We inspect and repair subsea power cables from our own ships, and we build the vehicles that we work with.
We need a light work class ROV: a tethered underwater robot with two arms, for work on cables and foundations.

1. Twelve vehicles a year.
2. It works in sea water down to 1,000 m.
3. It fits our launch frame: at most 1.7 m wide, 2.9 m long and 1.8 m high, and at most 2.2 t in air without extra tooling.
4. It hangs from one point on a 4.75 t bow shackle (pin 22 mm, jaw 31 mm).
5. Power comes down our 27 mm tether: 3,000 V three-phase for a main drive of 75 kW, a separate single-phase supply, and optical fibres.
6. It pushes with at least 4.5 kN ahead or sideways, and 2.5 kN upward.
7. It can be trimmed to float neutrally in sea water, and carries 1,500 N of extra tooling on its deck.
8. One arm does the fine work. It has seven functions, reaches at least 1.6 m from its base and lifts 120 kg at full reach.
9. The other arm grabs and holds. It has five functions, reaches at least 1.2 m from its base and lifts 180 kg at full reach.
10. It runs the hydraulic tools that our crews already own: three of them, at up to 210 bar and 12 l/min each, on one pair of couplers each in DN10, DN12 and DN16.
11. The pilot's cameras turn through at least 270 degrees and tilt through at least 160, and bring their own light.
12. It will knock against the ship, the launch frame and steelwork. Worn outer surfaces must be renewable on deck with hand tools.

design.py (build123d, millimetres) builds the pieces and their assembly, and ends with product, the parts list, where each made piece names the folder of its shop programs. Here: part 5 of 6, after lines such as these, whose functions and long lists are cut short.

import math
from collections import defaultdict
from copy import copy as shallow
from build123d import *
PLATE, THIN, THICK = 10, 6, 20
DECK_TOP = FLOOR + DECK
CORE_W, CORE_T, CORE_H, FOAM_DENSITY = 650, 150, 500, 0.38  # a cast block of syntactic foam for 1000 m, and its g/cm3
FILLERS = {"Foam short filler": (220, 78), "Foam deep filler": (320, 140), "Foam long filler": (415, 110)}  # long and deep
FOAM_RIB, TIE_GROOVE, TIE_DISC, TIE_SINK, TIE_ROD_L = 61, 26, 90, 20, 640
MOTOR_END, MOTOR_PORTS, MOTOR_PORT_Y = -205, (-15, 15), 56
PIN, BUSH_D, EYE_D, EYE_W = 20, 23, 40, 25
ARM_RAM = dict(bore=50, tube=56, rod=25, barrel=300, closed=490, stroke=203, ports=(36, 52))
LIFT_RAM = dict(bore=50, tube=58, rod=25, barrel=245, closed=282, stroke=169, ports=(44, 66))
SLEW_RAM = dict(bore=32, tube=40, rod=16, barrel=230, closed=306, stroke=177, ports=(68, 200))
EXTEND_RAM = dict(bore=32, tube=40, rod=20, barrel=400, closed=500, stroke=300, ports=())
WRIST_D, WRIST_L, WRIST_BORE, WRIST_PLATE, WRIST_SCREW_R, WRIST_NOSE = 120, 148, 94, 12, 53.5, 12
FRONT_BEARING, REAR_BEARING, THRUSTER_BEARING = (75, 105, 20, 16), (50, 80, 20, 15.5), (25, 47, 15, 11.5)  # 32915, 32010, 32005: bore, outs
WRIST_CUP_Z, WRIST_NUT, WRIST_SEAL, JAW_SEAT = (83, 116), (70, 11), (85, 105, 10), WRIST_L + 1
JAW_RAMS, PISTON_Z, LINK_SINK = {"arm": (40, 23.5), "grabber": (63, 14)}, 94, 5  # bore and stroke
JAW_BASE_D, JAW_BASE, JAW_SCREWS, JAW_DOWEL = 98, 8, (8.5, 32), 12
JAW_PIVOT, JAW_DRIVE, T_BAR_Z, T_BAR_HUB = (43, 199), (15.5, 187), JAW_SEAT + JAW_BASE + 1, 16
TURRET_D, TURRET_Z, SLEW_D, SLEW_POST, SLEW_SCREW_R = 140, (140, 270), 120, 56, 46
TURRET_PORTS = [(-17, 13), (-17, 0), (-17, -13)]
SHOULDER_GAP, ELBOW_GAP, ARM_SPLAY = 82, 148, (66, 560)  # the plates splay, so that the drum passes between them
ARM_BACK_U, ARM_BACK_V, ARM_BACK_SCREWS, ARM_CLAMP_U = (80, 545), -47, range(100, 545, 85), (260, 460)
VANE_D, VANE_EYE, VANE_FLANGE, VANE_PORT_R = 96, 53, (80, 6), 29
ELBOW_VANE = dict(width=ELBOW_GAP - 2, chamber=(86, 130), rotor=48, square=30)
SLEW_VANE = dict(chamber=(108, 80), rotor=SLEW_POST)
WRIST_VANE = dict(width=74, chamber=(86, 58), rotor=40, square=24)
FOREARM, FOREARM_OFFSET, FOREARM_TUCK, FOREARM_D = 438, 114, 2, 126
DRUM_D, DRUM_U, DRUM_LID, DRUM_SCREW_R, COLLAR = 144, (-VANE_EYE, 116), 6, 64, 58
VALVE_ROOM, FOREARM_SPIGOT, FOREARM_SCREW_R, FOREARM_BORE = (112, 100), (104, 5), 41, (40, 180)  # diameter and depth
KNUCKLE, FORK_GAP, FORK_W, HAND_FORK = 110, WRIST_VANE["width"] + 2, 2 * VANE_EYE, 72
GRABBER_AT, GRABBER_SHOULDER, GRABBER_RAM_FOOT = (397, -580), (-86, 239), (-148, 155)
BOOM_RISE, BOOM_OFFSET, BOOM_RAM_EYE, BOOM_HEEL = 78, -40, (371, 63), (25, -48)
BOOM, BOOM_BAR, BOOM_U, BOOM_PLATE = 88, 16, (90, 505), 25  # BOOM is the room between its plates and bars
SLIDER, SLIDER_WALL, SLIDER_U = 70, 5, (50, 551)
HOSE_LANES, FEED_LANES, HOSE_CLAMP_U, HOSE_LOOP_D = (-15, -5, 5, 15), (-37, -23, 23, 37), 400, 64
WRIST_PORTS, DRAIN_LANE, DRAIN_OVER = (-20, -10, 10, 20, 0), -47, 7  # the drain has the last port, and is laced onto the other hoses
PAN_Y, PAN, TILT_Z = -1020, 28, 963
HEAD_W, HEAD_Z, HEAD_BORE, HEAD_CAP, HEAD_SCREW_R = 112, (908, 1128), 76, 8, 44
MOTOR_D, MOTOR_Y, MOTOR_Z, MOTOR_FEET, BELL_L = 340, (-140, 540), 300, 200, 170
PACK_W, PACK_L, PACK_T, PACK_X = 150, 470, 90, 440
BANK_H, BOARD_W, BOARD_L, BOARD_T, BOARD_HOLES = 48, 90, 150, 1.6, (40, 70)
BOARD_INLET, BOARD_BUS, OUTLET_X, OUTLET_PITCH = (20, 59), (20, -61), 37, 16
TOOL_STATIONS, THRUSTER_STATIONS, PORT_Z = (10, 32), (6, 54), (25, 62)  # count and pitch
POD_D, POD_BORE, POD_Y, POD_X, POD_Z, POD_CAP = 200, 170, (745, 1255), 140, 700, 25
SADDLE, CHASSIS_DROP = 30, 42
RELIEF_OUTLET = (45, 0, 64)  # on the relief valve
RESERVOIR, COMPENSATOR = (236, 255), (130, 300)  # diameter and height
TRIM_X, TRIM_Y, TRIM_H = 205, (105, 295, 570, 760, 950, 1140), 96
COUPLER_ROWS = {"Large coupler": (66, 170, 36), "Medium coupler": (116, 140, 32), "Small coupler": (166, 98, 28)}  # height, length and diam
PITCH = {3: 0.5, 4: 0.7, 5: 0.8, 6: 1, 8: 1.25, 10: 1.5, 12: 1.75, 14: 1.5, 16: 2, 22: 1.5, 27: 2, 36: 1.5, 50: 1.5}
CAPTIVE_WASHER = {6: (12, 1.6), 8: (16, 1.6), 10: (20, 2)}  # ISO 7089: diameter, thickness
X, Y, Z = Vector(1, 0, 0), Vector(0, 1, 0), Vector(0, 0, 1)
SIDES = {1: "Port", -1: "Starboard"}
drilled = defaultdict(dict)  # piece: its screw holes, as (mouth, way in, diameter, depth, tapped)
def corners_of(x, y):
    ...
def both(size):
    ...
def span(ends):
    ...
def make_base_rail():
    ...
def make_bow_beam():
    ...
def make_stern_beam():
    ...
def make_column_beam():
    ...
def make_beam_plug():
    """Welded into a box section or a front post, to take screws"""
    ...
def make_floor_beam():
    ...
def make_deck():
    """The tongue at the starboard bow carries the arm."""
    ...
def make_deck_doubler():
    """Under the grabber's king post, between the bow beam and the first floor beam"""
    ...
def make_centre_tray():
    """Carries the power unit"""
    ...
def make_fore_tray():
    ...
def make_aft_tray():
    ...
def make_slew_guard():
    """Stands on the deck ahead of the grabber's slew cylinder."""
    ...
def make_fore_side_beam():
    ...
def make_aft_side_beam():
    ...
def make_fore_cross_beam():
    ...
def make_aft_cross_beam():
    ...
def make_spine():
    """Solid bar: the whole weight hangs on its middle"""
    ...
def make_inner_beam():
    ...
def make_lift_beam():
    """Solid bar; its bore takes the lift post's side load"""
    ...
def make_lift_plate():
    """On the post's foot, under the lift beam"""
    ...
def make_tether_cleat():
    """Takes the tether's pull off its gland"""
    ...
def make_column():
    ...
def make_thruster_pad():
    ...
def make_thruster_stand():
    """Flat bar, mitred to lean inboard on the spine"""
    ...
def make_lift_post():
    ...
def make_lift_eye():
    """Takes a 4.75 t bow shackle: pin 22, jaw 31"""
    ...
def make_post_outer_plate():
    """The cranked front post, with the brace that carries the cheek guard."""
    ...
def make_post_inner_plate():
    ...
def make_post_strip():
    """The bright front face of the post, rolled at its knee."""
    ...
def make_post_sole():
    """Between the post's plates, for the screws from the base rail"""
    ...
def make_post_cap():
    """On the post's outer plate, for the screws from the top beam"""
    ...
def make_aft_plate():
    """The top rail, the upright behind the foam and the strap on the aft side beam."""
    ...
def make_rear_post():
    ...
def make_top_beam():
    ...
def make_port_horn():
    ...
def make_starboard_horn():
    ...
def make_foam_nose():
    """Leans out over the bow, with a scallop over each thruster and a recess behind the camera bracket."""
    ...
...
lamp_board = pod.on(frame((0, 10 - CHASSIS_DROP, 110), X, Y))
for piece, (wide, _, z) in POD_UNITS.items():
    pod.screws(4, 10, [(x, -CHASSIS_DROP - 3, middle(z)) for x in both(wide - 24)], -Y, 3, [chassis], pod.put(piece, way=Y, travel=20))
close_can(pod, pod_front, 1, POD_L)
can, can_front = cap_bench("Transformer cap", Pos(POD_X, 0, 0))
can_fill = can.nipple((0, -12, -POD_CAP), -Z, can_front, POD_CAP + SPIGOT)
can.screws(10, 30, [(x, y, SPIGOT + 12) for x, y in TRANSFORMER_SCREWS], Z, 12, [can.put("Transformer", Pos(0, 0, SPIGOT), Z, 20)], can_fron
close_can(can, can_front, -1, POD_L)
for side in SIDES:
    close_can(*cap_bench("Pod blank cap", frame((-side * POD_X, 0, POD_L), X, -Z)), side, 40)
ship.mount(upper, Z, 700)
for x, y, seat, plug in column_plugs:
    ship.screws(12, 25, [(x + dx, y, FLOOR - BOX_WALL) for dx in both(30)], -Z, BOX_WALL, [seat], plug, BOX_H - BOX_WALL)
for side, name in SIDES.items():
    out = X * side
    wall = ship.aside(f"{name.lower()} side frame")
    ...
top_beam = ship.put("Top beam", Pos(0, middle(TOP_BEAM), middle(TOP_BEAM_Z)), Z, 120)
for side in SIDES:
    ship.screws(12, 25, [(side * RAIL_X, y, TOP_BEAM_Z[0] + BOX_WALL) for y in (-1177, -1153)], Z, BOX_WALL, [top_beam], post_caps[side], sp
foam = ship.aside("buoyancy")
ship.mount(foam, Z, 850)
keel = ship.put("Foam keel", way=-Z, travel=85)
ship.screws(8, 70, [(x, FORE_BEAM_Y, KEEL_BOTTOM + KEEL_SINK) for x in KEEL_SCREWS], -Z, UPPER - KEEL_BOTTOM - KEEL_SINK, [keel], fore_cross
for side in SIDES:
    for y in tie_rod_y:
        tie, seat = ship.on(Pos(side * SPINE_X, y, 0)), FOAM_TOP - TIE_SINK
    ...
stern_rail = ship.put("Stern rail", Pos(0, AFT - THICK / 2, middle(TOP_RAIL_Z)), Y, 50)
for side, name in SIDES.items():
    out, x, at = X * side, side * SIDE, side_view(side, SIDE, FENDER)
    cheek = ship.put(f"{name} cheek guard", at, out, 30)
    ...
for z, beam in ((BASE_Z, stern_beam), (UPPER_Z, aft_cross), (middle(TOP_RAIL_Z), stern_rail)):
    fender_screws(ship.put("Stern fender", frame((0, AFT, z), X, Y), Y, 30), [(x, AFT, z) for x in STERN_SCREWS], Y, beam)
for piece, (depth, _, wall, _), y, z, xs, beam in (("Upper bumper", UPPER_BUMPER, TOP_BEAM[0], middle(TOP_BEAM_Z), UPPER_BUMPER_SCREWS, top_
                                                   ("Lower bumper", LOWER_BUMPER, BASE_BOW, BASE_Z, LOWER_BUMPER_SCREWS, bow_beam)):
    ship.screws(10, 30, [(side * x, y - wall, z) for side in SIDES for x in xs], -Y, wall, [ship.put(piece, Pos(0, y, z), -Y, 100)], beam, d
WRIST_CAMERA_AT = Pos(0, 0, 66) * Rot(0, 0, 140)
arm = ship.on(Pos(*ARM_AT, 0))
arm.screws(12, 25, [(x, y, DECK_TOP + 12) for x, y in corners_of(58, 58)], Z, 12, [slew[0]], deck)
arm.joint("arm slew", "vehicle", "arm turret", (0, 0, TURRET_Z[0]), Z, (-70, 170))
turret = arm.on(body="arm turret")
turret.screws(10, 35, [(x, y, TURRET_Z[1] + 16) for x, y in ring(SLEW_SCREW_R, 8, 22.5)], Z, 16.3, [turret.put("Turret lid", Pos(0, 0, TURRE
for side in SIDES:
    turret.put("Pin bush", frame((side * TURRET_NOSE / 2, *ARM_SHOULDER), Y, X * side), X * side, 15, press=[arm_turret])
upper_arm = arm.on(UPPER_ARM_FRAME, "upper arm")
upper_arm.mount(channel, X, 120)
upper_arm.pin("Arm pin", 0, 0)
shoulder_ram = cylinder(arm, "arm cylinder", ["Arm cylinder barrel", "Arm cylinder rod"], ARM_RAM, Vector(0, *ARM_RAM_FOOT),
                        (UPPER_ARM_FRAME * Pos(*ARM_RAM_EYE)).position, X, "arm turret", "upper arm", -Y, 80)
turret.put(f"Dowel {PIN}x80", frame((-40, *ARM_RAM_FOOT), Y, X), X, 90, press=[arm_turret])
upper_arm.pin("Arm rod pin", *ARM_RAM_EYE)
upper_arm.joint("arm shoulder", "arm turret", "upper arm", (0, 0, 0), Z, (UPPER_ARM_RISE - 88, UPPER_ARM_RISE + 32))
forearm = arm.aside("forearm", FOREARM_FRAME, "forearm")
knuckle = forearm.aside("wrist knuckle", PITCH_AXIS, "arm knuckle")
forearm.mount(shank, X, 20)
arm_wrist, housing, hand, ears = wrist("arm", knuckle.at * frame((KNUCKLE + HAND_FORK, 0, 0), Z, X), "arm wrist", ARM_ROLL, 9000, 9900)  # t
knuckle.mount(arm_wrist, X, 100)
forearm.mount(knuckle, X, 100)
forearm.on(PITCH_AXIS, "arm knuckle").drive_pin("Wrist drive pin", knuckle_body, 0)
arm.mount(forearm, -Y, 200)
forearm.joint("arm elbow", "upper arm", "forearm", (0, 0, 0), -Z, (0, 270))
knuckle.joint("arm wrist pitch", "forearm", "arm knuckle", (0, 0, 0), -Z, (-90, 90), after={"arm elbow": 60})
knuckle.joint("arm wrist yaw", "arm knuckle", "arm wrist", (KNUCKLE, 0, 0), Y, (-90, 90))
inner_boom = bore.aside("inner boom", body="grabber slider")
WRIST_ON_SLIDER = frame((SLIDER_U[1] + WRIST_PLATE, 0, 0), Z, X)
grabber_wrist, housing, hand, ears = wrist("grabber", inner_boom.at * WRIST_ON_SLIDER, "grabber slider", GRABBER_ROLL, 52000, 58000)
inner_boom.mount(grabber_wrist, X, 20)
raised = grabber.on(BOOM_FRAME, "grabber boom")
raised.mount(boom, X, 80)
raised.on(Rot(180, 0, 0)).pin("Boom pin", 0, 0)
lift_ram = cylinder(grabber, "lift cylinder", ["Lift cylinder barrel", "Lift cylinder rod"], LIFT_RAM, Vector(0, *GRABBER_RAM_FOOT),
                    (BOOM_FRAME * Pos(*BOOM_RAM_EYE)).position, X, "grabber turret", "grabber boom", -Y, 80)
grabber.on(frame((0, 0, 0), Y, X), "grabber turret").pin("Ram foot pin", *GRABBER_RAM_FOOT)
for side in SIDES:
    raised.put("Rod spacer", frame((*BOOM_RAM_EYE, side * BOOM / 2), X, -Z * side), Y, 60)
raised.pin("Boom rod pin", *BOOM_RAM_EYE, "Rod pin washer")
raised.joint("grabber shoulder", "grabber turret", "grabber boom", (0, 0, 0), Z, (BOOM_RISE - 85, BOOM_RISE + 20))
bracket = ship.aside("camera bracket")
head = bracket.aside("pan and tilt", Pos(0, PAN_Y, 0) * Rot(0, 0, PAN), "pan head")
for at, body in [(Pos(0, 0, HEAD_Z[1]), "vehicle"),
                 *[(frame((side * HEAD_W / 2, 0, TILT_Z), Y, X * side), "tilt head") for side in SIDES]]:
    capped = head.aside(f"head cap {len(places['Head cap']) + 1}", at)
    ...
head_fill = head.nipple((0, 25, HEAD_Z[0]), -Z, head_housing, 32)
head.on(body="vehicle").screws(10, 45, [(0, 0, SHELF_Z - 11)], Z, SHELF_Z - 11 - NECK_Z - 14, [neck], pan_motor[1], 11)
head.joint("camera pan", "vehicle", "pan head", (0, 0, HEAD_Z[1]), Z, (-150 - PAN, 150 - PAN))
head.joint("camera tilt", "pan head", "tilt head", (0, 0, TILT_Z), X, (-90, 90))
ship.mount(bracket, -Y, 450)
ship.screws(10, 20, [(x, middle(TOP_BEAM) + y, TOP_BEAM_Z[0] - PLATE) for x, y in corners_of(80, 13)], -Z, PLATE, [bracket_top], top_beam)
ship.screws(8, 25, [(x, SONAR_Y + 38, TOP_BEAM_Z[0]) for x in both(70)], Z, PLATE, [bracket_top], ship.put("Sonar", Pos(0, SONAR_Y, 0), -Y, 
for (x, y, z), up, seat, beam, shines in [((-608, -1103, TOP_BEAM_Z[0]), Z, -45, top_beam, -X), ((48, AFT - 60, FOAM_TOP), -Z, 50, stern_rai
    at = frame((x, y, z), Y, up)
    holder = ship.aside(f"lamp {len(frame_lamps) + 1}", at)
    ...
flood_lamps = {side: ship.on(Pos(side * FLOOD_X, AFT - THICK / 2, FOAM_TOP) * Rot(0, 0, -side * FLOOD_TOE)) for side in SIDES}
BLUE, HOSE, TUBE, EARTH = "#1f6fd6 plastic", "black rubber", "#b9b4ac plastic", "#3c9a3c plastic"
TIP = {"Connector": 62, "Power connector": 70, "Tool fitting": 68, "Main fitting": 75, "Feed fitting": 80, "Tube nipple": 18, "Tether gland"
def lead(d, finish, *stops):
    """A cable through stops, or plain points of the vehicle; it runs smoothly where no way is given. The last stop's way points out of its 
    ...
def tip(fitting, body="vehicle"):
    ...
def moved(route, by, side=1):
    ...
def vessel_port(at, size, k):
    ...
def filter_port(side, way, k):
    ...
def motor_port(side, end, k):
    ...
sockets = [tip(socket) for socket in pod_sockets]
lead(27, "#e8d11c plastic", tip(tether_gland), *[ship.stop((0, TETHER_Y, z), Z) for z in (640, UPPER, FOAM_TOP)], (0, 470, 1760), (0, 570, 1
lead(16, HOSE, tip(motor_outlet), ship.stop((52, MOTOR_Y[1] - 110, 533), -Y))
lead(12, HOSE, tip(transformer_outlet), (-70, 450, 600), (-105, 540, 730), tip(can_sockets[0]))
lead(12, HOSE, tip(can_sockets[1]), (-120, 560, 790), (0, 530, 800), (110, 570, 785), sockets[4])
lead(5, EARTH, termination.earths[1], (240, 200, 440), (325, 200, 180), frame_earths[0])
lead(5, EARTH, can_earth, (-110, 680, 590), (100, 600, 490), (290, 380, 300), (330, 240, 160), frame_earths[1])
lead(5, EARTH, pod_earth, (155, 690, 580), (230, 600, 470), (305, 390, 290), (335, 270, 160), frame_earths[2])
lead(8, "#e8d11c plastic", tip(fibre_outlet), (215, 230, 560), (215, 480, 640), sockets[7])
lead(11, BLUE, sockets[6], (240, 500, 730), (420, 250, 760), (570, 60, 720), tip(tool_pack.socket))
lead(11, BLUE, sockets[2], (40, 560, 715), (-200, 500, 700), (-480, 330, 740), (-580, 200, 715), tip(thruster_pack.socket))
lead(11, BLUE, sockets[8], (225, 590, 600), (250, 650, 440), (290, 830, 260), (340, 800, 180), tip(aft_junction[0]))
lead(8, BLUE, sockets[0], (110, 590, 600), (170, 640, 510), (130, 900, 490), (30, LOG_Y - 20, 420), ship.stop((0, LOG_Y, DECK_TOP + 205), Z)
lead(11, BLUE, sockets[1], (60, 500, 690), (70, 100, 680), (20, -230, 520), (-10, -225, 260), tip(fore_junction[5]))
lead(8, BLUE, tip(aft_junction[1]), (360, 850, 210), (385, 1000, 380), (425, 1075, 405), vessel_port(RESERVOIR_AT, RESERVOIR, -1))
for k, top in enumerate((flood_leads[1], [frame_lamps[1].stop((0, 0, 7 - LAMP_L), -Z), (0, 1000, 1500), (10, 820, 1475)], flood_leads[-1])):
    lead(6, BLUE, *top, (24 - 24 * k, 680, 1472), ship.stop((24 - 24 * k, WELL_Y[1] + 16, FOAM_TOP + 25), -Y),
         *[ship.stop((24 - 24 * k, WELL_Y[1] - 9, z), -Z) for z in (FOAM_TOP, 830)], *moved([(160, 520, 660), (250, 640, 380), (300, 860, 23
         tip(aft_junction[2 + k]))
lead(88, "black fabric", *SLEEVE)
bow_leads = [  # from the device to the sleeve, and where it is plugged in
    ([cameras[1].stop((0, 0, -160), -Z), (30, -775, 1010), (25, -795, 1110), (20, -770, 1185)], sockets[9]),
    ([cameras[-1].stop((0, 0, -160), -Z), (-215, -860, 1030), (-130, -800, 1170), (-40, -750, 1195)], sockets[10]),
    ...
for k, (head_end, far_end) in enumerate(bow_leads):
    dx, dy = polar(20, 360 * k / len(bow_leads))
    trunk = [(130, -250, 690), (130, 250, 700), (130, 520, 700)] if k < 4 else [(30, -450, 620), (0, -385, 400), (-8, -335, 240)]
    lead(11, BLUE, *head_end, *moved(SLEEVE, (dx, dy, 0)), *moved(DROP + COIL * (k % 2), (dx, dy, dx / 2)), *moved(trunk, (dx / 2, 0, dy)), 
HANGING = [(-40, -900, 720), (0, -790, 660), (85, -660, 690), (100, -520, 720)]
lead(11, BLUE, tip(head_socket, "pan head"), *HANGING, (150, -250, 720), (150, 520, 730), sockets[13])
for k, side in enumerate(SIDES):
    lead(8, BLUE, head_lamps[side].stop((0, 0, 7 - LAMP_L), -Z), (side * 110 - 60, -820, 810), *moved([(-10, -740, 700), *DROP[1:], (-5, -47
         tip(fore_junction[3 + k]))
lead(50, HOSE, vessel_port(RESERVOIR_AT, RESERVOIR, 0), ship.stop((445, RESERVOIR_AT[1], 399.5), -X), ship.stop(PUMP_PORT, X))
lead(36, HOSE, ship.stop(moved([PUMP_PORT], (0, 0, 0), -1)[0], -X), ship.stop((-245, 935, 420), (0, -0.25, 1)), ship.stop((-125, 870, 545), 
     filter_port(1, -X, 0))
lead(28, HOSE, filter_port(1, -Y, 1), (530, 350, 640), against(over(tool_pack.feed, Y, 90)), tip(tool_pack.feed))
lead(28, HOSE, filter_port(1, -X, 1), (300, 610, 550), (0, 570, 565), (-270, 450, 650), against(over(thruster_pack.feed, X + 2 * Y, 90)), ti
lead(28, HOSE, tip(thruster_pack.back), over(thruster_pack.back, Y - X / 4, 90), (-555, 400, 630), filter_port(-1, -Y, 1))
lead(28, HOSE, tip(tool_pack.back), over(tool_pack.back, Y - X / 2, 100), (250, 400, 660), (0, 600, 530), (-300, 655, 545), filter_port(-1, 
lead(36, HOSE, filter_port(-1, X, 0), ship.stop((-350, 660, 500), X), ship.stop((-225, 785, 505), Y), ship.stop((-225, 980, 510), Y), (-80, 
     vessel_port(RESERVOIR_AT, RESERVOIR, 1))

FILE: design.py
lead(28, HOSE, relief_valve.stop(RELIEF_OUTLET, X), (250, 508, 510), (0, 512, 520), (-250, 490, 505), ship.stop((-460, 430, 500), -X), filter_port(-1, -Y, 0))
# The case drains are teed together at the reservoir
DRAIN = ship.stop((*RESERVOIR_AT, DECK_TOP + RESERVOIR[1] + RESERVOIR[0] / 4 + 8), Z)
ACROSS = [(-420, 800, 480), (-150, 1030, 465), (300, 1070, 470), (520, 1112, 478)]
lead(12, HOSE, ship.stop((0, MOTOR_Y[1] + BELL_L + 50, MOTOR_Z + 100), Z), (50, 790, 465), (200, 980, 470), *ACROSS[2:], DRAIN)
for (side, end), at in thruster_places.items():
    down = [[(650, -160, 515), (655, 100, 495), (656, 520, 495)], [(640, 950, 545)] if side > 0 else [(600, 900, 510)], [(668, 280, 1115), (655, 190, 1040), (645, 175, 800), (655, 205, 570), (656, 400, 505)]][end]
    onward = [(655, 850, 490)] * (end != 1) + [(585, 1075, 480)] if side > 0 else [(-630, 760, 495)] * (end != 1) + ACROSS
    lead(10, HOSE, ship.on(at).stop((0, -MOTOR_PORT_Y, MOTOR_END + 22), -Y), *moved(down, (0, 0, 0), side), *onward, DRAIN)
TO_BOW, TO_STERN, TO_VERTICAL = [(400, 60, 690), (450, -110, 745), (575, -205, 768)], [(430, 600, 680), (490, 800, 760), (575, 900, 795)], [(470, 370, 800), (462, 325, 1000)]
for station, (side, end, start, finish) in enumerate([
        (1, 0, [(-430, 385, 330), (-260, 330, 520), (0, 130, 620), (280, 130, 630)], TO_BOW[1:]), (-1, 0, [(-420, 375, 370), (-395, 300, 520)], TO_BOW),
        (1, 1, [(-400, 440, 400), (-150, 500, 560), (250, 520, 600)], TO_STERN), (-1, 1, [(-460, 460, 480)], TO_STERN),
        (1, 2, [(-400, 420, 530), (-150, 475, 610), (300, 470, 640)], TO_VERTICAL), (-1, 2, [(-480, 390, 620)], TO_VERTICAL)]):
    for k in (0, 1):
        by = (-12 * k, 12 * k, 0) if end < 2 else (0, side * (15 - 30 * k), 0)
        lead(16, HOSE, tip(thruster_pack.ports[2 * station + k]), *moved(start, (-15 * k, 14 * k, 0)), *moved(finish, by, side), motor_port(side, end, k))

# ---------------------------------------------------------------- grabber, arm and couplers
tool_ports = [tip(port) for port in tool_pack.ports]


def ram_port(name, ram, k, side=-1):
    return barrels[name].stop((ram["ports"][k], 0, side * (ram["tube"] / 2 + 6)), Z * side)


# The grabber's hoses rise in a slack bight behind its hub, long enough for the whole slew and lift.
slewing = grabber.on(body="grabber turret")

for k in (0, 1):
    lead(10, HOSE, tool_ports[k], *moved([(490, -220, 250), (560, -285, 235)], (-85 * k, -70 * k, 0))[k:], ram_port("slew cylinder", SLEW_RAM, k, 1))
    lead(10, BLUE, tool_ports[2 + k], *moved([(500, -270, 240), (555, -400, 215), (450, -455, 205), (300, -455, 235), (205, -480, 330), (225, -525, 425), (290, -560, 370)], (0, 12 * k, 8 * k)),
         slewing.stop((-98, -40, 245 + 10 * k)), slewing.stop((-95, -120, 205 + 20 * k)), ram_port("lift cylinder", LIFT_RAM, k))
    lead(8, BLUE, tool_ports[4 + k], *moved([(480, -250, 300), (590, -330, 260), (570, -450, 245), (450, -425, 255), (GRABBER_AT[0] + 8, -535, 305)], (-16 * k, 0, 0)),
         raised.stop((BOOM_HEEL[0], BOOM_HEEL[1] - EYE_D / 2, 8 - 16 * k), -Y))
# Above their clamps the wrist's four hoses and its drain hang in a loop that rolls with the slider: 660 of free hose for the 450 that the full stroke asks.
LOOP_FOOT = HOSE_CLAMP_U - EXTEND_RAM["stroke"] / 2  # it rises by half the stroke
slider_end, sliding, BACK_V = inner_boom.on(WRIST_ON_SLIDER), raised.on(body="grabber slider"), BAR_V[0] - BOOM_BAR / 2 - 6


def up_the_boom(w, feed, port, over=0):
    """From the bight up the feed's lane, round the loop and along lane w to the wrist motor; over is its height on the other hoses."""
    v, d = BACK_V - over, HOSE_LOOP_D - 2 * over
    bight = moved([(50, -250, 360), (10, -320, 440), (0, -375, 330), (0, -420, 185), (0, -500, 200), (0, -545, 320)], (GRABBER_AT[0] + feed, 0, 0))
    return [*bight, raised.stop((150, v, feed), X), raised.stop((HOSE_CLAMP_U + 12, v, feed), X), raised.stop((HOSE_CLAMP_U + 12 + d / 2, v - d / 2, (w + feed) / 2), -Y),
            raised.stop((HOSE_CLAMP_U, v - d, w), -X), raised.stop((LOOP_FOOT, v - d, w), -X), raised.stop((LOOP_FOOT - d / 2, v - d / 2, w), Y), raised.stop((LOOP_FOOT, v, w), X),
            sliding.stop((BOOM_U[1] - 3, v, w), X), slider_end.stop((port, SLIDER / 2 + 6, -WRIST_PLATE), Z), slider_end.stop((port, SLIDER / 2 + 6, 0), -Z)]


for k, lanes in enumerate(zip(HOSE_LANES, FEED_LANES, WRIST_PORTS)):
    lead(8, HOSE, tool_ports[6 + k], *up_the_boom(*lanes))
ALONGSIDE = [(656, 520, 485), (655, 100, 485), (645, -110, 455)]
lead(8, HOSE, DRAIN, (585, 1075, 480), (655, 850, 480), *ALONGSIDE, (520, -200, 370), *up_the_boom(0, DRAIN_LANE, WRIST_PORTS[-1], DRAIN_OVER))
for k, feed in enumerate(coupler_feeds):
    lead(10, HOSE, tool_ports[10 + k], *moved([(400, -225, 400), (200, -200, 370), (-40, -175, 330)], (0, 0, 11 * k)), tip(feed))
ISOLATOR_PORTS = [isolator.stop((x, y + 15, 145), Z) for x, y in corners_of(25, 25)]


def up_the_arm(w, port):
    """From a coil beside the turret up the back of the upper arm, to the elbow's rotary union. Nothing crosses the elbow outside it."""
    (u, v), plate = (ELBOW_PORT[0] + port[0], port[1]), ELBOW_GAP / 2 + PLATE
    coil = moved([(-520, -500, 320), (-420, -500, 260), (-440, -490, 160), (-520, -520, 200), (-560, -580, 320)], (0, -w, w / 2))
    return [*coil, turret.stop((w + 20, 20, 400)), *[upper_arm.stop((at + du, ARM_BACK_V - 6, w), X) for at in ARM_CLAMP_U for du in both(24)],
            upper_arm.stop((575, ARM_BACK_V - 22, w - 72)), upper_arm.stop((650, w - 58, -plate - 16)), upper_arm.stop((u - 30, v, -plate - 26), X),
            upper_arm.stop((u, v, -plate), Z), upper_arm.stop((u, v, -ELBOW_GAP / 2), -Z)]


for k in (0, 1):
    lead(10, HOSE, tool_ports[16 + k], *moved([(380, -215, 500), (0, -260, 480), (-300, -380, 470), (-500, -370, 370)], (0, 14 * k, 10 * k)), ISOLATOR_PORTS[2 + k])
    lead(8, TUBE, ISOLATOR_PORTS[k], (-570, -455 - 12 * k, 325 + 8 * k), *up_the_arm(both(span(FEED_LANES[2:]))[k], (-2.5, 9 * k - 4.5)))
lead(6, HOSE, sockets[3], (90, 300, 740), (40, -250, 640), (-250, -400, 490), (-480, -410, 410), (-575, -460, 365), *up_the_arm(17, (5, 3.5)))
lead(8, HOSE, DRAIN, *ACROSS[::-1], (-630, 760, 485), *moved(ALONGSIDE, (0, 0, 0), -1), (-620, -340, 385), (-575, -440, 345), *up_the_arm(-17, (5.5, -4)))
for k in (0, 1):
    lead(8, BLUE, tool_ports[18 + k], *moved([(300, -230, 540), (-190, -355, 400), (-340, -390, 270)], (0, 20 * k, 0)), isolator.stop((65, 30 * k, 60), X))

wrist_camera, FLANGE_FACE, FORK_PORT = arm_wrist.on(WRIST_CAMERA_AT), FORK_GAP / 2, VANE_PORT_R - HAND_FORK
lead(12, HOSE, forearm.stop((0, DRUM_AXIS + 50, 0), Y), forearm.stop((0, -VANE_D / 2, 0), -Y))
lead(12, HOSE, forearm.stop((DRUM_U[0] + VALVE_ROOM[1], DRUM_AXIS, 0), X), forearm.stop((FOREARM - VANE_D / 2, DRUM_AXIS, 0), -X))
lead(4, HOSE, knuckle.stop((VANE_PORT_R, 0, -FLANGE_FACE), -Z), knuckle.stop((VANE_PORT_R + 12, 0, -FLANGE_FACE - 12), X), knuckle.stop((KNUCKLE - 8, 0, 0.5 - VANE_D / 2), -X))
lead(3, HOSE, arm_wrist.stop((0, -FLANGE_FACE, FORK_PORT), Z - Y), arm_wrist.stop((0, -LUG_LOOM, FORK_PORT + 12), Z), arm_wrist.stop((0, -LUG_LOOM, 0), -Z))
lead(4, HOSE, wrist_camera.stop((CAMERA_REACH, 0, -31), -Z), arm_wrist.stop((-72, 22, -4)), arm_wrist.stop((-60, -36, -14)), arm_wrist.stop((-18, -68, FORK_PORT - 1), X),
     arm_wrist.stop((0, -FORK_W / 2, FORK_PORT - 2), Y), arm_wrist.stop((0, -FLANGE_FACE, FORK_PORT - 2), -Y))

barrel = barrels["arm cylinder"]
from_barrel = [(4, BLUE, barrel.stop((ARM_RAM["ports"][1] + 16, 0, -ARM_RAM["tube"] / 2), -Z)), *[(6, HOSE, ram_port("arm cylinder", ARM_RAM, k)) for k in (1, 0)]]
for k, ((d, finish, start), port) in enumerate(zip(from_barrel, TURRET_PORTS[::-1])):
    lead(d, finish, start, turret.stop((-88 - 4 * k, -150, 190 - 14 * k)), turret.stop((-95 - 6 * k, -75, 215 - 10 * k)), turret.stop((-88 - 4 * k, port[1] - 12, 300)),
         turret.stop((-48, port[1], 336), X), turret.stop((*port, 305), -Z), turret.stop((*port, TURRET_Z[1]), Z))
for x, d, finish in ((-18, 6, HOSE), (0, 6, HOSE), (18, 4, BLUE)):
    lead(d, finish, isolator.stop((x, -45, 30), -Y), arm.stop((x, TURRET_D / 2, DECK_TOP + 6), Y))

# ---------------------------------------------------------------- wiring inside the cans, the boxes, the valve packs and the camera head
RED, SIGNAL = "#c0281e plastic", "#8d9096 plastic"


def unit_top(piece, x, z):
    _, high, (front, _) = POD_UNITS[piece]
    return pod.stop((x, high - CHASSIS_DROP, front + z), Y)


def through_cap(bench, socket):
    return [bench.stop((*socket, z), Z) for z in (8 - POD_CAP, SPIGOT)]


def outlet(board, k):
    side, y = outlet_place(k)
    return board.stop((side * OUTLET_X, y + side * 2, 11), Z)


for socket in POD_SOCKETS[3:6:2]:
    lead(6, HOSE, can.stop((*socket, 14 - POD_CAP), Z), can.stop((*socket, SPIGOT), -Z))
for d, x, start, way in ((24, 0, TIP["Tether gland"], 3), (7, 52, -14, 5), (5, -52, -14, 1)):  # tether, motor and transformer
    lead(d, RED, termination.stop((x, BOX_END + start, BOX_PORT_Z), -Y), termination.stop((x, BOX_END - 20, BOX_PORT_Z), -Y), termination.stop((TERMINALS[way], 22, 45), Y))
lead(3, SIGNAL, termination.stop((BOX_SIDE - 8, -30, BOX_PORT_Z), -X), termination.stop((TERMINALS[5] + 6.5, -16, 48), X))
lead(4, EARTH, termination.stop((TERMINALS[0], 22, 24), Y), termination.earths[0])
for box in (fore_box, aft_box):
    for (_, y), x in zip(JUNCTION_WALL[2], TERMINALS[::-1]):
        for colour, dy in ((RED, -1.2), (HOSE, 1.2)):
            lead(2, colour, box.stop((8 - BOX_SIDE, y + dy, BOX_PORT_Z), X), box.stop((-54, 0.9 * y + dy, 66)), box.stop((x - 8, 0.35 * y + dy, 73)),
                 box.stop((x, 0.2 * y + 4 * dy, 58), Z))
for k, (x, y) in enumerate(POD_SOCKETS):
    end = unit_top("DC supply", 0, 20) if k == 4 else unit_top("Multiplexer", 0.6 * x, 12 + k)
    lead(4, RED if k == 4 else SIGNAL, *through_cap(pod, (x, y)), pod.stop((0.8 * x, 30 + y / 2, 130), Z), *[pod.stop((0.65 * x, 55 + y / 8, 285), Z)] * (k != 4), end)
lead(4, RED, unit_top("DC supply", -20, 80), pod.stop((-20, 62, 315), Z), unit_top("Multiplexer", -20, 50))
lead(4, RED, unit_top("DC supply", 30, 15), pod.stop((25, 40, 150), -Z), lamp_board.stop((*BOARD_INLET, 17), Z))
lead(3, SIGNAL, unit_top("Multiplexer", 44, 8), pod.stop((35, 50, 260), -Z), lamp_board.stop((*BOARD_BUS, 9), Z))
lead(4, SIGNAL, unit_top("Multiplexer", 0, 65), pod.stop((0, 52, 392), Z), unit_top("Gyro compass", 0, 25))
for k in range(8):  # a lead for each lamp, to the junction boxes' sockets
    x, y = POD_SOCKETS[1 if k < 5 else 8]
    lead(2, RED, outlet(lamp_board, k), pod.stop((0.7 * x, 12, 50), -Z), pod.stop((x, y, SPIGOT), -Z), pod.stop((x, y, 8 - POD_CAP), Z))
for pack, boards, spacing in ((tool_pack, TOOL_BOARDS, TOOL_STATIONS), (thruster_pack, THRUSTER_BOARDS, THRUSTER_STATIONS)):
    coils, each, level = stations(*spacing), spacing[0] // len(boards), PACK_T + BANK_H
    for n, at in enumerate(boards):
        board = pack.on(Pos(0, at, level))
        for colour, (x, y), high in ((RED, BOARD_INLET, 17), (SIGNAL, BOARD_BUS, 9)):
            past = [pack.stop((-12, y_past, level + 25), -Y) for y_past in (PACK_L - 50, PACK_L - 90) if y_past > at + y + 40]
            lead(3, colour, pack.stop((0, PACK_L - 8, PACK_T + 65), -Y), pack.stop((0, PACK_L - LID_RIM, PACK_T + 65), -Y), *past, board.stop((x / 2, y + 18, 26), -Y), board.stop((x, y, high), Z + Y))
        for k in range(12):
            side, y = outlet_place(k)
            rank = k % 6 if side > 0 else 5 - k % 6
            if rank < each:
                coil = coils[n * each + rank]
                way = math.copysign(1, coil - at - y)
                run = [pack.stop((side * 45, coil - 14 * way, PACK_T + 32), Y * way)] * (abs(coil - at - y) > 45)
                lead(2, RED, outlet(board, k), board.stop((side * 43, y + 8 * way, 20)), board.stop((side * 48, y + 14 * way, 1), -Z), *run,
                     pack.stop((side * 34, coil, PACK_T + 27), X * side))
head_inlet = head.stop((0, 0, HEAD_Z[0] + 8), Z)
lead(4, SIGNAL, head_inlet, head.stop((0, 0, TILT_Z - 28), -Z))
lead(4, SIGNAL, head_inlet, head.stop((0, 8, TILT_Z - 33)), head.stop((0, 29, TILT_Z - 17)), head.stop((0, 29, TILT_Z + 17)), head.stop((0, 4, TILT_Z + 37)),
     head.stop((0, 0, PAN_MOTOR_Z[0]), -Z))

# ---------------------------------------------------------------- compensation
def compensate(number, k, *route):
    x, y = COMPENSATORS_AT[number]
    lead(6, TUBE, vessel_port((x, y), COMPENSATOR, k), (x - 78, y + 20 * k, 480), *route)


for (side, end), nipple in thruster_nipples.items():
    way = [[(640, 500, 420)] * (side < 0) + [(650, 100, 450), (640, -120, 470), (560, -295, 520)],
           [(430, 560, 640), (440, 800, 600), (510, 980, 530)] if side > 0 else [(620, 980, 510)],
           [(660, 700, 480), (660, 300, 520)] * (side < 0) + [(630, 175, 700), (635, 168, 1020), (650, 185, 1190), (650, 290, 1272)]][end]
    compensate(int(side < 0), end - 1, *moved(way, (0, 0, 0), side), tip(nipple))
compensate(2, -1, (-470, 820, 470), (-380, 620, 390), (-260, 470, 305), power.stop((MOTOR_D / 2 + 12, 0, -80), X))
compensate(3, -1, (-620, 1030, 478), (-280, 1000, 470), (-200, 600, 490), (-150, 60, 540), (-50, -35, 535), tip(termination.fills[0]))
compensate(3, 0, (-620, 1050, 478), (-250, 1050, 440), (180, 1050, 400), (380, 850, 270), (420, 720, 190), (475, 700, 168), tip(aft_box.fills[0]))
lead(6, TUBE, tip(aft_box.fills[1]), (600, 712, 190), (635, 730, 320), (600, 755, 590), (400, 690, 640), (0, 630, 640), (-120, 650, 680), tip(can_fill))
FORWARD = [(-470, 1060, 475), (-270, 900, 450), (-240, 600, 470)]
compensate(4, -1, *FORWARD, (-400, 350, 620), (-555, 210, 650), tip(thruster_pack.fill))
compensate(4, 0, *moved(FORWARD, (8, 8, 0)), (-150, 300, 610), (250, 80, 700), (545, -45, 670), tip(tool_pack.fill))
compensate(4, 1, *moved(FORWARD, (16, 16, 0)), (-230, 0, 480), (-40, -300, 430), (85, -480, 220), (127, -468, 175), tip(fore_box.fills[0]))
lead(6, TUBE, tip(fore_box.fills[1]), (225, -480, 210), (130, -560, 560), *moved(HANGING[::-1][1:], (-10, 0, 12)), tip(head_fill, "pan head"))


# ================================================================ bill of materials
ALUMINIUM, SHEET, STAINLESS = "aluminium 6061-T6", "aluminium 5052-H32", "stainless steel 316"
BRIGHT, DARK, ANODISED, YELLOW, BLACK = "aluminium", "#2b2c30 paint", "#2b2c30 anodised", "#f2b200 plastic", "black plastic"
MADE = [
    (ALUMINIUM, BRIGHT, ["Base rail", "Bow beam", "Stern beam", "Column beam", "Beam plug", "Fore side beam",
                         "Aft side beam", "Fore cross beam", "Aft cross beam", "Spine", "Inner beam", "Lift beam", "Lift plate", "Deck doubler", "Column", "Thruster pad", "Thruster stand",
                         "Post outer plate", "Post inner plate", "Post sole", "Post cap", "Aft plate", "Rear post", "Top beam", "Stern rail", "Guard tube",
                         "Tie disc", "Bracket side", "Bracket top", "Tilt arm", "Pack lid", "Termination box", "Junction box", "Pod tube", "Pod blank cap", "Pod socket cap",
                         "Transformer cap", "Propeller", "Grabber hub", "King cap"]),
    (SHEET, BRIGHT, ["Floor beam", "Slew guard", "Post strip", "Bracket shelf", "Lamp bracket", "Pod chassis"]),
    (ALUMINIUM, ANODISED, ["Spider", "Pedestal", "Bearing housing", "Seal retainer", "Elbow housing", "Valve room lid", "Forearm", "Wrist knuckle", "Hand fork",
                           "Port boom plate", "Starboard boom plate", "Boom front bar", "Boom back bar", "Slider", "Slider end plate",
                           "Pan neck", "Head housing", "Head cap", "Tool manifold", "Thruster manifold", "Coupler block"]),
    (ALUMINIUM, "#55575c anodised", ["Wrist housing"]),
    (ALUMINIUM, "#55575c paint", ["Deck", "Centre tray", "Fore tray", "Aft tray"]),
    ("titanium grade 2", DARK, ["Arm turret", "Turret lid", "Port upper arm plate", "Starboard upper arm plate", "Upper arm back"]),
    ("titanium grade 2", "#75767a steel", ["Arm jaw body", "Grabber jaw body"]),
    (STAINLESS, "stainless steel", ["Lift post", "Lift eye", "Propeller shaft", "Anchor post"]),
    ("stainless steel 17-4PH", "stainless steel", ["King post"]),
    ("stainless steel 420", "stainless steel", ["T bar"]),  # hardened and tempered
    (STAINLESS, "stainless steel", ["Jaw crank", "Jaw link", "Parallel jaw", "Pin keeper", *PIN_STACKS, *DRIVE_PINS]),
    (STAINLESS, "#75767a steel", ["Jaw stem", "Finger", "Finger spacer"]),
    ("HDPE", YELLOW, ["Duct"]),
    ("HDPE", BLACK, ["Upper bumper", "Lower bumper", "Low fender", "Stern fender", "Corner fender", "Skid", "Post facing", "Pod saddle",
                     *[f"{side} {piece}" for side in SIDES.values() for piece in ("cheek guard", "horn", "post fender", "top fender", "badge fender")]]),
    ("acetal (POM)", BLACK, ["Propeller cap", "Wear pad", "Rod spacer"]),
    ("foam", YELLOW, ["Foam nose", "Foam keel", "Foam rib", "Foam fore lid", "Foam waist", "Foam bulkhead", "Foam aft lid", "Foam quarter", "Foam belly", "Foam aft filler", *FILLERS,
                      *[f"{side} foam {piece}" for side in SIDES.values() for piece in ("brow", "side")]]),
    ("acrylic", "#15161c plastic", ["Sight glass"]),
    ("acrylic", "clear", ["Box lid"]),
    ("rubber NBR", "black rubber", ["Pack gasket", "Box gasket", "Head gasket"]),
    ("FR4", "green plastic", ["Driver board"]),
    ("acetal (POM)", "white plastic", ["Chassis disc"]),
]
STEEL, GREY, BEARING_STEEL = "stainless steel", "#8d9096 paint", "stainless steel 420"
GRABBER_JAW_CYLINDER = "hydraulic cylinder 63/20 x 14, rotating, 210 bar, rod of 17-4PH H1025 with a rolled thread"


def vane_name(vane, swing):
    """A single vane gives pressure x length x (bore squared - rotor squared) / 8, less 8% for its seals."""
    (bore, length), rotor = vane["chamber"], vane["rotor"]
    torque = 0.92 * 21 * length * (bore ** 2 - rotor ** 2) / 8000
    return f"hydraulic vane actuator, chamber {bore} x {length} on rotor {rotor}, {swing} degrees, {torque // 10 * 10:.0f} N m at 210 bar, with resolver"


BOUGHT = [  # what is ordered, its material, and its pieces with finish and grams
    (f"syntactic foam block {CORE_W} x {CORE_H} x {CORE_T}, {FOAM_DENSITY} g/cm3, 1000 m", "syntactic foam",
     {"Foam core block": (YELLOW, round(CORE_W * CORE_T * CORE_H * FOAM_DENSITY / 1000))}),
    ("subsea induction motor 75 kW 3000 V 3 phase 1780 rpm, oil-filled, aluminium case", "steel", {"Main motor": (DARK, 165000), "Main motor shaft": (STEEL, 65000)}),
    ("variable axial piston pump 125 cm3 280 bar, pressure-compensated, with power limiter", "cast iron", {"Pump": (DARK, 52000), "Pump shaft": (STEEL, 8000)}),
    ("bell housing 330/250, oil-filled", "aluminium", {"Bell housing": (DARK, 9500)}),
    ("jaw coupling 48/32, keyed hubs, 685 N m", "steel", {"Coupling": (STEEL, 6000)}),
    ("hydraulic axial piston motor 28 cm3 300 bar", "stainless steel 316", {"Thruster motor": (DARK, 7000), "Thruster motor shaft": (STEEL, 1900)}),
    ("taper roller bearing 32005, 25 x 47 x 15, stainless 440C", BEARING_STEEL, {"Taper bearing cup": ("ground steel", 36), "Taper bearing cone": ("ground steel", 74)}),
    ("taper roller bearing 32915, 75 x 105 x 20, stainless 440C, 100 kN static", BEARING_STEEL,
     {"Front wrist bearing cup": ("ground steel", 160), "Front wrist bearing cone": ("ground steel", 370)}),
    ("taper roller bearing 32010, 50 x 80 x 20, stainless 440C, 75 kN static", BEARING_STEEL,
     {"Rear wrist bearing cup": ("ground steel", 110), "Rear wrist bearing cone": ("ground steel", 260)}),
    ("self-locking slotted nut M50 x 1.5, 70 x 11, stainless A4", STAINLESS, {"Wrist nut": (STEEL, 140)}),
    ("shim ring DIN988 37 x 47 x 0.5, stainless A2", "stainless steel 304", {"Bearing shim": ("ground steel", 3)}),
    ("rotary shaft seal 25 x 40 x 7, type A, nbr", "rubber NBR", {"Shaft seal": ("black rubber", 12)}),
    ("rotary shaft seal 85 x 105 x 10, type A, nbr", "rubber NBR", {"Wrist seal": ("black rubber", 50)}),
    ("parallel key DIN6885 A 6 x 6 x 25, stainless A4", STAINLESS, {"Key": (STEEL, 7)}),
    ("large washer ISO7093 M10, 30 x 2.5, stainless A4", STAINLESS, {"Pin washer": (STEEL, 12)}),
    ("large washer ISO7093 M12, 37 x 3, stainless A4", STAINLESS, {"Rod pin washer": (STEEL, 22)}),
    ("flanged plain bush 20 x 23 x 11.5, flange 30, fibre composite, 120 N/mm2", "phenolic laminate", {"Pin bush": (BLACK, 2)}),
    ("flanged plain bush 60 x 65 x 30, flange 73, chamfer 2, fibre composite, 120 N/mm2", "phenolic laminate", {"King bush": (BLACK, 23)}),
    ("shoulder screw 8 x 9.3, M5, with locking patch, stainless A4", STAINLESS, {"Link screw": (STEEL, 9)}),
    ("hydraulic cylinder 50/25 x 203, eye and cross tube, 210 bar, with position sensor", STAINLESS, {"Arm cylinder barrel": (DARK, 3900), "Arm cylinder rod": ("chrome", 3000)}),
    ("hydraulic cylinder 50/25 x 169, plain eyes 20 and 32, 210 bar, with load-holding valve", STAINLESS,
     {"Lift cylinder barrel": (GREY, 2300), "Lift cylinder rod": ("chrome", 1360)}),
    ("hydraulic cylinder 32/16 x 177, eye and clevis, 210 bar, with load-holding valve", STAINLESS,
     {"Slew cylinder barrel": (GREY, 1400), "Slew cylinder rod": ("chrome", 850)}),
    ("hydraulic cylinder 32/20 x 300, cross tube ends, 210 bar, with load-holding valve", STAINLESS,
     {"Extension cylinder barrel": (GREY, 2200), "Extension cylinder rod": ("chrome", 1700)}),
    ("hydraulic cylinder 40/20 x 23.5, rotating, 210 bar", STAINLESS, {"Arm jaw cylinder barrel": (STEEL, 2700), "Arm jaw cylinder rod": ("chrome", 300)}),
    (GRABBER_JAW_CYLINDER, STAINLESS, {"Grabber jaw cylinder barrel": (STEEL, 2400)}),
    (GRABBER_JAW_CYLINDER, "stainless steel 17-4PH", {"Grabber jaw cylinder rod": ("chrome", 480)}),
    ("hydraulic gerotor motor 80 cm3 210 bar, with resolver and rotary union", STAINLESS, {"Wrist motor": (DARK, 2800), "Wrist motor shaft": (STEEL, 300)}),
    (vane_name(SLEW_VANE, 240) + " and two servo valves", "titanium", {"Slew actuator foot": (DARK, 2500), "Slew actuator case": (DARK, 5200)}),
    (vane_name(ELBOW_VANE, 270) + " and rotary union, ports sealed to its seat", "titanium", {"Elbow actuator case": (DARK, 2300), "Elbow actuator shaft": (DARK, 900)}),
    (vane_name(WRIST_VANE, 180) + " and rotary union, ports sealed to its seat", "titanium", {"Wrist actuator case": (DARK, 1200), "Wrist actuator shaft": (DARK, 450)}),
    ("twin hose clamp for two 8 mm hoses", "PP", {"Hose clamp": (BLACK, 7)}),
    ("subsea servo valve block, 5 stations, 24 V, oil-filled, with driver and a 105 bar reducing valve on the jaw's station", "aluminium", {"Servo valve block": (GREY, 900)}),
    ("subsea wrist camera 24 V 3 W, with band clamp", STAINLESS, {"Wrist camera": (BLACK, 550)}),
    ("brushless servo motor 24 V 30 W with 100:1 gear head, 40 N m, shaft 25 f6, with encoder and driver", "steel", {"Pan gearmotor": (GREY, 1300), "Pan gearmotor shaft": (STEEL, 400)}),
    ("brushless servo motor 24 V 30 W with 100:1 gear head, 40 N m, through shaft 25 f6, with encoder and driver", "steel",
     {"Tilt gearmotor": (GREY, 1200), "Tilt gearmotor shaft": (STEEL, 800)}),
    ("BEARING 6005", "bearing steel 100Cr6", {"Head bearing outer ring": ("ground steel", 45), "Head bearing inner ring": ("ground steel", 35)}),
    ("subsea colour zoom camera 24 V 8 W, 3000 m", "aluminium", {"Zoom camera": (BLACK, 2600), "Zoom camera window": ("#9aa3ad plastic", 70)}),
    ("subsea low light camera 24 V 5 W, 3000 m", "aluminium", {"Low light camera": (BLACK, 1900), "Low light camera window": ("#30323c plastic", 50)}),
    ("subsea LED lamp 24 V 40 W, 3000 m", "aluminium", {"Lamp": ("#55565a paint", 650), "Lamp window": ("white plastic", 40)}),
    ("subsea LED flood lamp 24 V 40 W, 3000 m, in a stirrup", "aluminium", {"Flood lamp": (DARK, 1350), "Flood lamp window": ("white plastic", 40)}),
    ("multibeam imaging sonar 900 kHz 24 V 20 W", "aluminium", {"Sonar": (BLACK, 4400)}),
    ("depth sensor 200 bar 24 V 1 W", "titanium", {"Depth sensor": (STEEL, 500)}),
    ("Doppler velocity log 1200 kHz 24 V 4 W", "aluminium", {"Doppler log": (GREY, 3800)}),
    ("oil filter 250 l/min 315 bar 10 micron, with bypass valve", "aluminium", {"Filter": (BLACK, 12000)}),
    ("pilot-operated relief valve 250 l/min 350 bar, set to 280 bar, on an M27 x 2 stud with seal ring, stainless", STAINLESS, {"Relief valve": (STEEL, 1600)}),
    ("spring-loaded reservoir 7 l, 0.7 bar, with level sensor, filled", "aluminium", {"Reservoir": (GREY, 17000), "Reservoir barrel": ("clear", 1200)}),
    ("spring-loaded compensator 1.5 l, 0.7 bar, filled", "aluminium", {"Compensator": (GREY, 4200), "Compensator barrel": ("clear", 600)}),
    ("solenoid valve bank, 10 stations of 15 l/min, 24 V 20 W coils, with 210 bar reducing valve, and one of 105 bar on the line that opens the grabber's jaws", "steel", {"Tool valve bank": (GREY, 7500)}),
    ("proportional valve bank, 6 stations of 60 l/min, 24 V 20 W coils", "steel", {"Thruster valve bank": (GREY, 7500)}),
    ("pilot-operated isolating valve 40 l/min, with relief valve", STAINLESS, {"Isolating valve": (DARK, 9000)}),
    ("collared socket plug M22 x 1.5, 400 bar, with captive seal ring, stainless", STAINLESS, {"Gallery plug": (STEEL, 55)}),
    ("hose fitting M14 x 1.5, DN6, crimped, with seal ring, stainless", STAINLESS, {"Tool fitting": (STEEL, 95)}),
    ("hose fitting M22 x 1.5, DN12, crimped, with seal ring, stainless", STAINLESS, {"Main fitting": (STEEL, 230)}),
    ("hose fitting M27 x 2, DN19, crimped, with seal ring, stainless", STAINLESS, {"Feed fitting": (STEEL, 380)}),
    ("barbed tube nipple M5, with seal ring, stainless", STAINLESS, {"Tube nipple": (STEEL, 4)}),
    *[(f"hydraulic quick coupler DN{size}, on an M22 x 1.5 adapter, with seal ring, stainless", STAINLESS, {piece: (STEEL, grams)})
      for piece, size, grams in zip(COUPLER_ROWS, (16, 12, 10), (1000, 660, 380))],
    ("hexagon plug M14 x 1.5, with seal ring, stainless", STAINLESS, {"Port plug": (STEEL, 42)}),
    ("subsea bulkhead connector M14 x 1.5, with seal ring and keyed plug", STAINLESS, {"Connector": (STEEL, 110)}),
    ("subsea bulkhead connector M22 x 1.5, 3.3 kV 30 A, with seal ring and keyed plug", STAINLESS, {"Power connector": (STEEL, 260)}),
    ("tether gland M36 x 1.5 for 27 mm cable, with seal ring", STAINLESS, {"Tether gland": (STEEL, 520)}),
    ("ring terminal lug M5, 6 mm2, tinned", "copper", {"Earth lug": (STEEL, 2)}),
    ("toothed lock washer DIN6798 A 5.3, stainless A4", STAINLESS, {"Earth lock washer": (STEEL, 0.3)}),
    ("split cable cleat for 27 mm cable, rubber-lined", "aluminium", {"Tether cleat": (BLACK, 620)}),
    ("terminal rail, 6 ways, 3.3 kV, with fuse holder and fibre splice", "PA6", {"Terminal rail": ("#d8d2bf plastic", 260)}),
    ("transformer 3000 V to 110 V, 3 kVA, oil-immersed", "steel", {"Transformer": ("copper", 31000)}),
    ("power supply 110 V to 24 V 1000 W, fused input and outputs", "aluminium", {"DC supply": (BRIGHT, 1100)}),
    ("vehicle controller with fibre multiplexer, 6 video, RS485, Ethernet, 24 V 25 W", "aluminium", {"Multiplexer": (DARK, 700)}),
    ("gyro compass 24 V 5 W", "aluminium", {"Gyro compass": (GREY, 450)}),
    ("brass board pillar M3, 10 high, with a 6 mm stud", "brass", {"Standoff": ("brass", 2)}),
    ("zinc anode 150 x 50 x 25", "zinc", {"Anode": ("zinc", 1280)}),
    (f"lead trim weight 180 x 100 x {TRIM_H}, coated", "lead", {"Trim weight": ("#5d6068 paint", 19300)}),
]
STANDARD = {"Washer": "ISO7089 M16", "Lock nut": "ISO7040 M16", "Tie rod": f"ROD M16x{TIE_ROD_L}", "Earth screw": "ISO4762 M5x10"}

STANDARD |= {piece: piece.split(",")[0].replace("Screw", "ISO4762") for piece in places if piece.startswith("Screw ")}
O_RINGS = {"Motor O ring": "ORING 52x2.5", "Pod O ring": "ORING 164x5", "Wrist O ring": "ORING 90x2.5", "Valve room O ring": "ORING 112x2", "Forearm O ring": "ORING 104x2"}
MALE_THREADS = {"Gallery plug": (22, 0, -14), "Tool fitting": (14, 0, -11), "Main fitting": (22, 0, -14), "Port plug": (14, 0, -11), "Connector": (14, 0, -8), "Tether gland": (36, 0, -14),
                "Feed fitting": (27, 0, -16), "Relief valve": (27, 0, -16), "Power connector": (22, 0, -14), "Tube nipple": (5, 0, -6), "Standoff": (3, 0, -6), "Link screw": (5, -LINK_SINK, -LINK_SINK - 5.5),
                **{piece: (22, 0, -14) for piece in COUPLER_ROWS}, **{f"{name.title()} jaw cylinder rod": (16, T_BAR_Z, T_BAR_Z + T_BAR_HUB) for name in JAW_RAMS},
                **{f"{name.title()} jaw cylinder barrel": (REAR_BEARING[0], SPINDLE_Z[0] + WRIST_NUT[1] + 1.5, SPINDLE_Z[0]) for name in JAW_RAMS}}  # diameter, from z, to z
for d, length, grams in ((JAW_DOWEL, 30, 26), (JAW_DOWEL, 45, 39), (JAW_DOWEL, 55, 48), (JAW_DOWEL, 80, 70), (PIN, 80, 194)):
    BOUGHT.append((f"hardened oversize dowel pin {oversize(d)} x {length}, stainless 17-4PH H1025", "stainless steel 17-4PH", {f"Dowel {d}x{length}": ("ground steel", grams)}))
for d, length, grams in ((6, 25, 9), (6, 35, 11), (6, 90, 23), (8, 20, 16), (8, 30, 20), (8, 35, 22), (8, 70, 36), (10, 30, 34)):
    piece = f"Washer screw M{d}x{length}"
    BOUGHT.append((f"socket cap screw M{d} x {length} with captive washer and nylon locking patch, stainless A4", STAINLESS, {piece: (STEEL, grams)}))
    MALE_THREADS[piece] = (d, 0, CAPTIVE_WASHER[d][1] - length)


def threads(piece):
    found = [{"male": False, "d": d, "pitch": PITCH[d], "from": listed(mouth), "to": listed(mouth + way * depth)}
             for mouth, way, d, depth, tapped in drilled[piece].values() if tapped]
    if piece in MALE_THREADS:
        d, start, end = MALE_THREADS[piece]
        found.append({"male": True, "d": d, "pitch": PITCH[d], "from": [0, 0, start], "to": [0, 0, end]})
    return {"threads": found} if found else {}


def folder(piece):
    return piece.lower().replace(" ", "_")


def copies(piece, shape):
    return [shallow(shape).move(at) for at in places[piece]]


if __name__ == "__main__":
    assembly = Compound(children=[
        *copies("Bow beam", make_bow_beam()),  # Bow beam
        *copies("Beam plug", make_beam_plug()),  # Beam plug
        *copies("Base rail", make_base_rail()),  # Base rail
        *copies("Stern beam", make_stern_beam()),  # Stern beam
        *copies("Column beam", make_column_beam()),  # Column beam
        *copies("Floor beam", make_floor_beam()),  # Floor beam
        *copies("Deck doubler", make_deck_doubler()),  # Deck doubler
        *copies("Deck", make_deck()),  # Deck
        *copies("Slew guard", make_slew_guard()),  # Slew guard
        *copies("Centre tray", make_centre_tray()),  # Centre tray
        *copies("Fore tray", make_fore_tray()),  # Fore tray
        *copies("Aft tray", make_aft_tray()),  # Aft tray
        *copies("Anode", make_anode()),  # Anode
        *copies("Main motor", make_main_motor()),  # Main motor
        *copies("Main motor shaft", make_main_motor_shaft()),  # Main motor shaft
        *copies("Coupling", make_coupling()),  # Coupling
        *copies("Bell housing", make_bell_housing()),  # Bell housing
        *copies("Pump", make_pump()),  # Pump
        *copies("Pump shaft", make_pump_shaft()),  # Pump shaft
        *copies("Termination box", make_termination_box()),  # Termination box
        *copies("Terminal rail", make_terminal_rail()),  # Terminal rail
        *copies("Tube nipple", make_tube_nipple()),  # Tube nipple
        *copies("Earth lock washer", make_earth_lock_washer()),  # Earth lock washer
        *copies("Earth lug", make_earth_lug()),  # Earth lug
        *copies("Earth screw", make_earth_screw()),  # Earth screw
        *copies("Tether gland", make_tether_gland()),  # Tether gland
        *copies("Power connector", make_power_connector()),  # Power connector
        *copies("Connector", make_connector()),  # Connector
        *copies("Box gasket", make_box_gasket()),  # Box gasket
        *copies("Box lid", make_box_lid()),  # Box lid
        *copies("Junction box", make_junction_box()),  # Junction box
        *copies("Isolating valve", make_isolating_valve()),  # Isolating valve
        *copies("Tool manifold", make_tool_manifold()),  # Tool manifold
        *copies("Tool fitting", make_tool_fitting()),  # Tool fitting
        *copies("Feed fitting", make_feed_fitting()),  # Feed fitting
        *copies("Gallery plug", make_gallery_plug()),  # Gallery plug
        *copies("Tool valve bank", make_tool_valve_bank()),  # Tool valve bank
        *copies("Driver board", make_driver_board()),  # Driver board
        *copies("Pack gasket", make_pack_gasket()),  # Pack gasket
        *copies("Pack lid", make_pack_lid()),  # Pack lid
        *copies("Sight glass", make_sight_glass()),  # Sight glass
        *copies("Thruster manifold", make_thruster_manifold()),  # Thruster manifold
        *copies("Main fitting", make_main_fitting()),  # Main fitting
        *copies("Thruster valve bank", make_thruster_valve_bank()),  # Thruster valve bank
        *copies("Filter", make_filter()),  # Filter
        *copies("Relief valve", make_relief_valve()),  # Relief valve
        *copies("Reservoir", make_reservoir()),  # Reservoir
        *copies("Reservoir barrel", make_reservoir_barrel()),  # Reservoir barrel
        *copies("Compensator", make_compensator()),  # Compensator
        *copies("Compensator barrel", make_compensator_barrel()),  # Compensator barrel
        *copies("Doppler log", make_doppler_log()),  # Doppler log
        *copies("Trim weight", make_trim_weight()),  # Trim weight
        *copies("Coupler block", make_coupler_block()),  # Coupler block
        *copies("Large coupler", make_large_coupler()),  # Large coupler
        *copies("Medium coupler", make_medium_coupler()),  # Medium coupler
        *copies("Small coupler", make_small_coupler()),  # Small coupler
        *copies("Port plug", make_port_plug()),  # Port plug
        *copies("King post", make_king_post()),  # King post
        *copies("Anchor post", make_anchor_post()),  # Anchor post
        *copies("Pin washer", make_pin_washer()),  # Pin washer
        *copies("Grabber hub", make_grabber_hub()),  # Grabber hub
        *copies("King bush", make_king_bush()),  # King bush
        *copies("Pin bush", make_pin_bush()),  # Pin bush
        *copies("Slew cylinder barrel", make_slew_cylinder_barrel()),  # Slew cylinder barrel
        *copies("Slew cylinder rod", make_slew_cylinder_rod()),  # Slew cylinder rod
        *copies("Tiller pin", make_tiller_pin()),  # Tiller pin
        *copies("King cap", make_king_cap()),  # King cap
        *copies("Fore cross beam", make_fore_cross_beam()),  # Fore cross beam
        *copies("Spine", make_spine()),  # Spine
        *copies("Aft cross beam", make_aft_cross_beam()),  # Aft cross beam
        *copies("Inner beam", make_inner_beam()),  # Inner beam
        *copies("Lift beam", make_lift_beam()),  # Lift beam
        *copies("Fore side beam", make_fore_side_beam()),  # Fore side beam
        *copies("Thruster pad", make_thruster_pad()),  # Thruster pad
        *copies("Aft side beam", make_aft_side_beam()),  # Aft side beam
        *copies("Thruster stand", make_thruster_stand()),  # Thruster stand
        *copies("Column", make_column()),  # Column
        *copies("Lift plate", make_lift_plate()),  # Lift plate
        *copies("Lift post", make_lift_post()),  # Lift post
        *copies("Lift eye", make_lift_eye()),  # Lift eye
        *copies("Tether cleat", make_tether_cleat()),  # Tether cleat
        *copies("Propeller shaft", make_propeller_shaft()),  # Propeller shaft
        *copies("Taper bearing cup", make_taper_bearing_cup()),  # Taper bearing cup
        *copies("Taper bearing cone", make_taper_bearing_cone()),  # Taper bearing cone
        *copies("Key", make_key()),  # Key
        *copies("Spider", make_spider()),  # Spider
        *copies("Pedestal", make_pedestal()),  # Pedestal
        *copies("Bearing housing", make_bearing_housing()),  # Bearing housing
        *copies("Shaft seal", make_shaft_seal()),  # Shaft seal
        *copies("Seal retainer", make_seal_retainer()),  # Seal retainer
        *copies("Bearing shim", make_bearing_shim()),  # Bearing shim
        *copies("Thruster motor", make_thruster_motor()),  # Thruster motor
        *copies("Thruster motor shaft", make_thruster_motor_shaft()),  # Thruster motor shaft
        *copies("Motor O ring", make_motor_o_ring()),  # Motor O ring
        *copies("Propeller", make_propeller()),  # Propeller
        *copies("Washer", make_washer()),  # Washer
        *copies("Lock nut", make_lock_nut()),  # Lock nut
        *copies("Propeller cap", make_propeller_cap()),  # Propeller cap
        *copies("Duct", make_duct()),  # Duct
        *copies("Pod saddle", make_pod_saddle()),  # Pod saddle
        *copies("Pod tube", make_pod_tube()),  # Pod tube
        *copies("Pod socket cap", make_pod_socket_cap()),  # Pod socket cap
        *copies("Pod O ring", make_pod_o_ring()),  # Pod O ring
        *copies("Pod chassis", make_pod_chassis()),  # Pod chassis
        *copies("Chassis disc", make_chassis_disc()),  # Chassis disc
        *copies("Standoff", make_standoff()),  # Standoff
        *copies("DC supply", make_dc_supply()),  # DC supply
        *copies("Multiplexer", make_multiplexer()),  # Multiplexer
        *copies("Gyro compass", make_gyro_compass()),  # Gyro compass
        *copies("Transformer cap", make_transformer_cap()),  # Transformer cap
        *copies("Transformer", make_transformer()),  # Transformer
        *copies("Pod blank cap", make_pod_blank_cap()),  # Pod blank cap
        *copies("Post outer plate", make_post_outer_plate()),  # Post outer plate
        *copies("Post sole", make_post_sole()),  # Post sole
        *copies("Post cap", make_post_cap()),  # Post cap
        *copies("Post inner plate", make_post_inner_plate()),  # Post inner plate
        *copies("Post strip", make_post_strip()),  # Post strip
        *copies("Aft plate", make_aft_plate()),  # Aft plate
        *copies("Rear post", make_rear_post()),  # Rear post
        *copies("Port horn", make_port_horn()),  # Port horn
        *copies("Starboard horn", make_starboard_horn()),  # Starboard horn
        *copies("Top beam", make_top_beam()),  # Top beam
        *copies("Foam nose", make_foam_nose()),  # Foam nose
        *copies("Foam core block", make_foam_core_block()),  # Foam core block
        *copies("Foam rib", make_foam_rib()),  # Foam rib
        *copies("Foam fore lid", make_foam_fore_lid()),  # Foam fore lid
        *copies("Foam waist", make_foam_waist()),  # Foam waist
        *copies("Foam bulkhead", make_foam_bulkhead()),  # Foam bulkhead
        *copies("Foam aft lid", make_foam_aft_lid()),  # Foam aft lid
        *copies("Foam quarter", make_foam_quarter()),  # Foam quarter
        *copies("Port foam brow", make_port_foam_brow()),  # Port foam brow
        *copies("Port foam side", make_port_foam_side()),  # Port foam side
        *copies("Foam belly", make_foam_belly()),  # Foam belly
        *copies("Foam aft filler", make_foam_aft_filler()),  # Foam aft filler

        *copies("Starboard foam brow", make_starboard_foam_brow()),  # Starboard foam brow
        *copies("Starboard foam side", make_starboard_foam_side()),  # Starboard foam side
        *copies("Foam short filler", make_foam_short_filler()),  # Foam short filler
        *copies("Foam deep filler", make_foam_deep_filler()),  # Foam deep filler
        *copies("Foam long filler", make_foam_long_filler()),  # Foam long filler
        *copies("Foam keel", make_foam_keel()),  # Foam keel
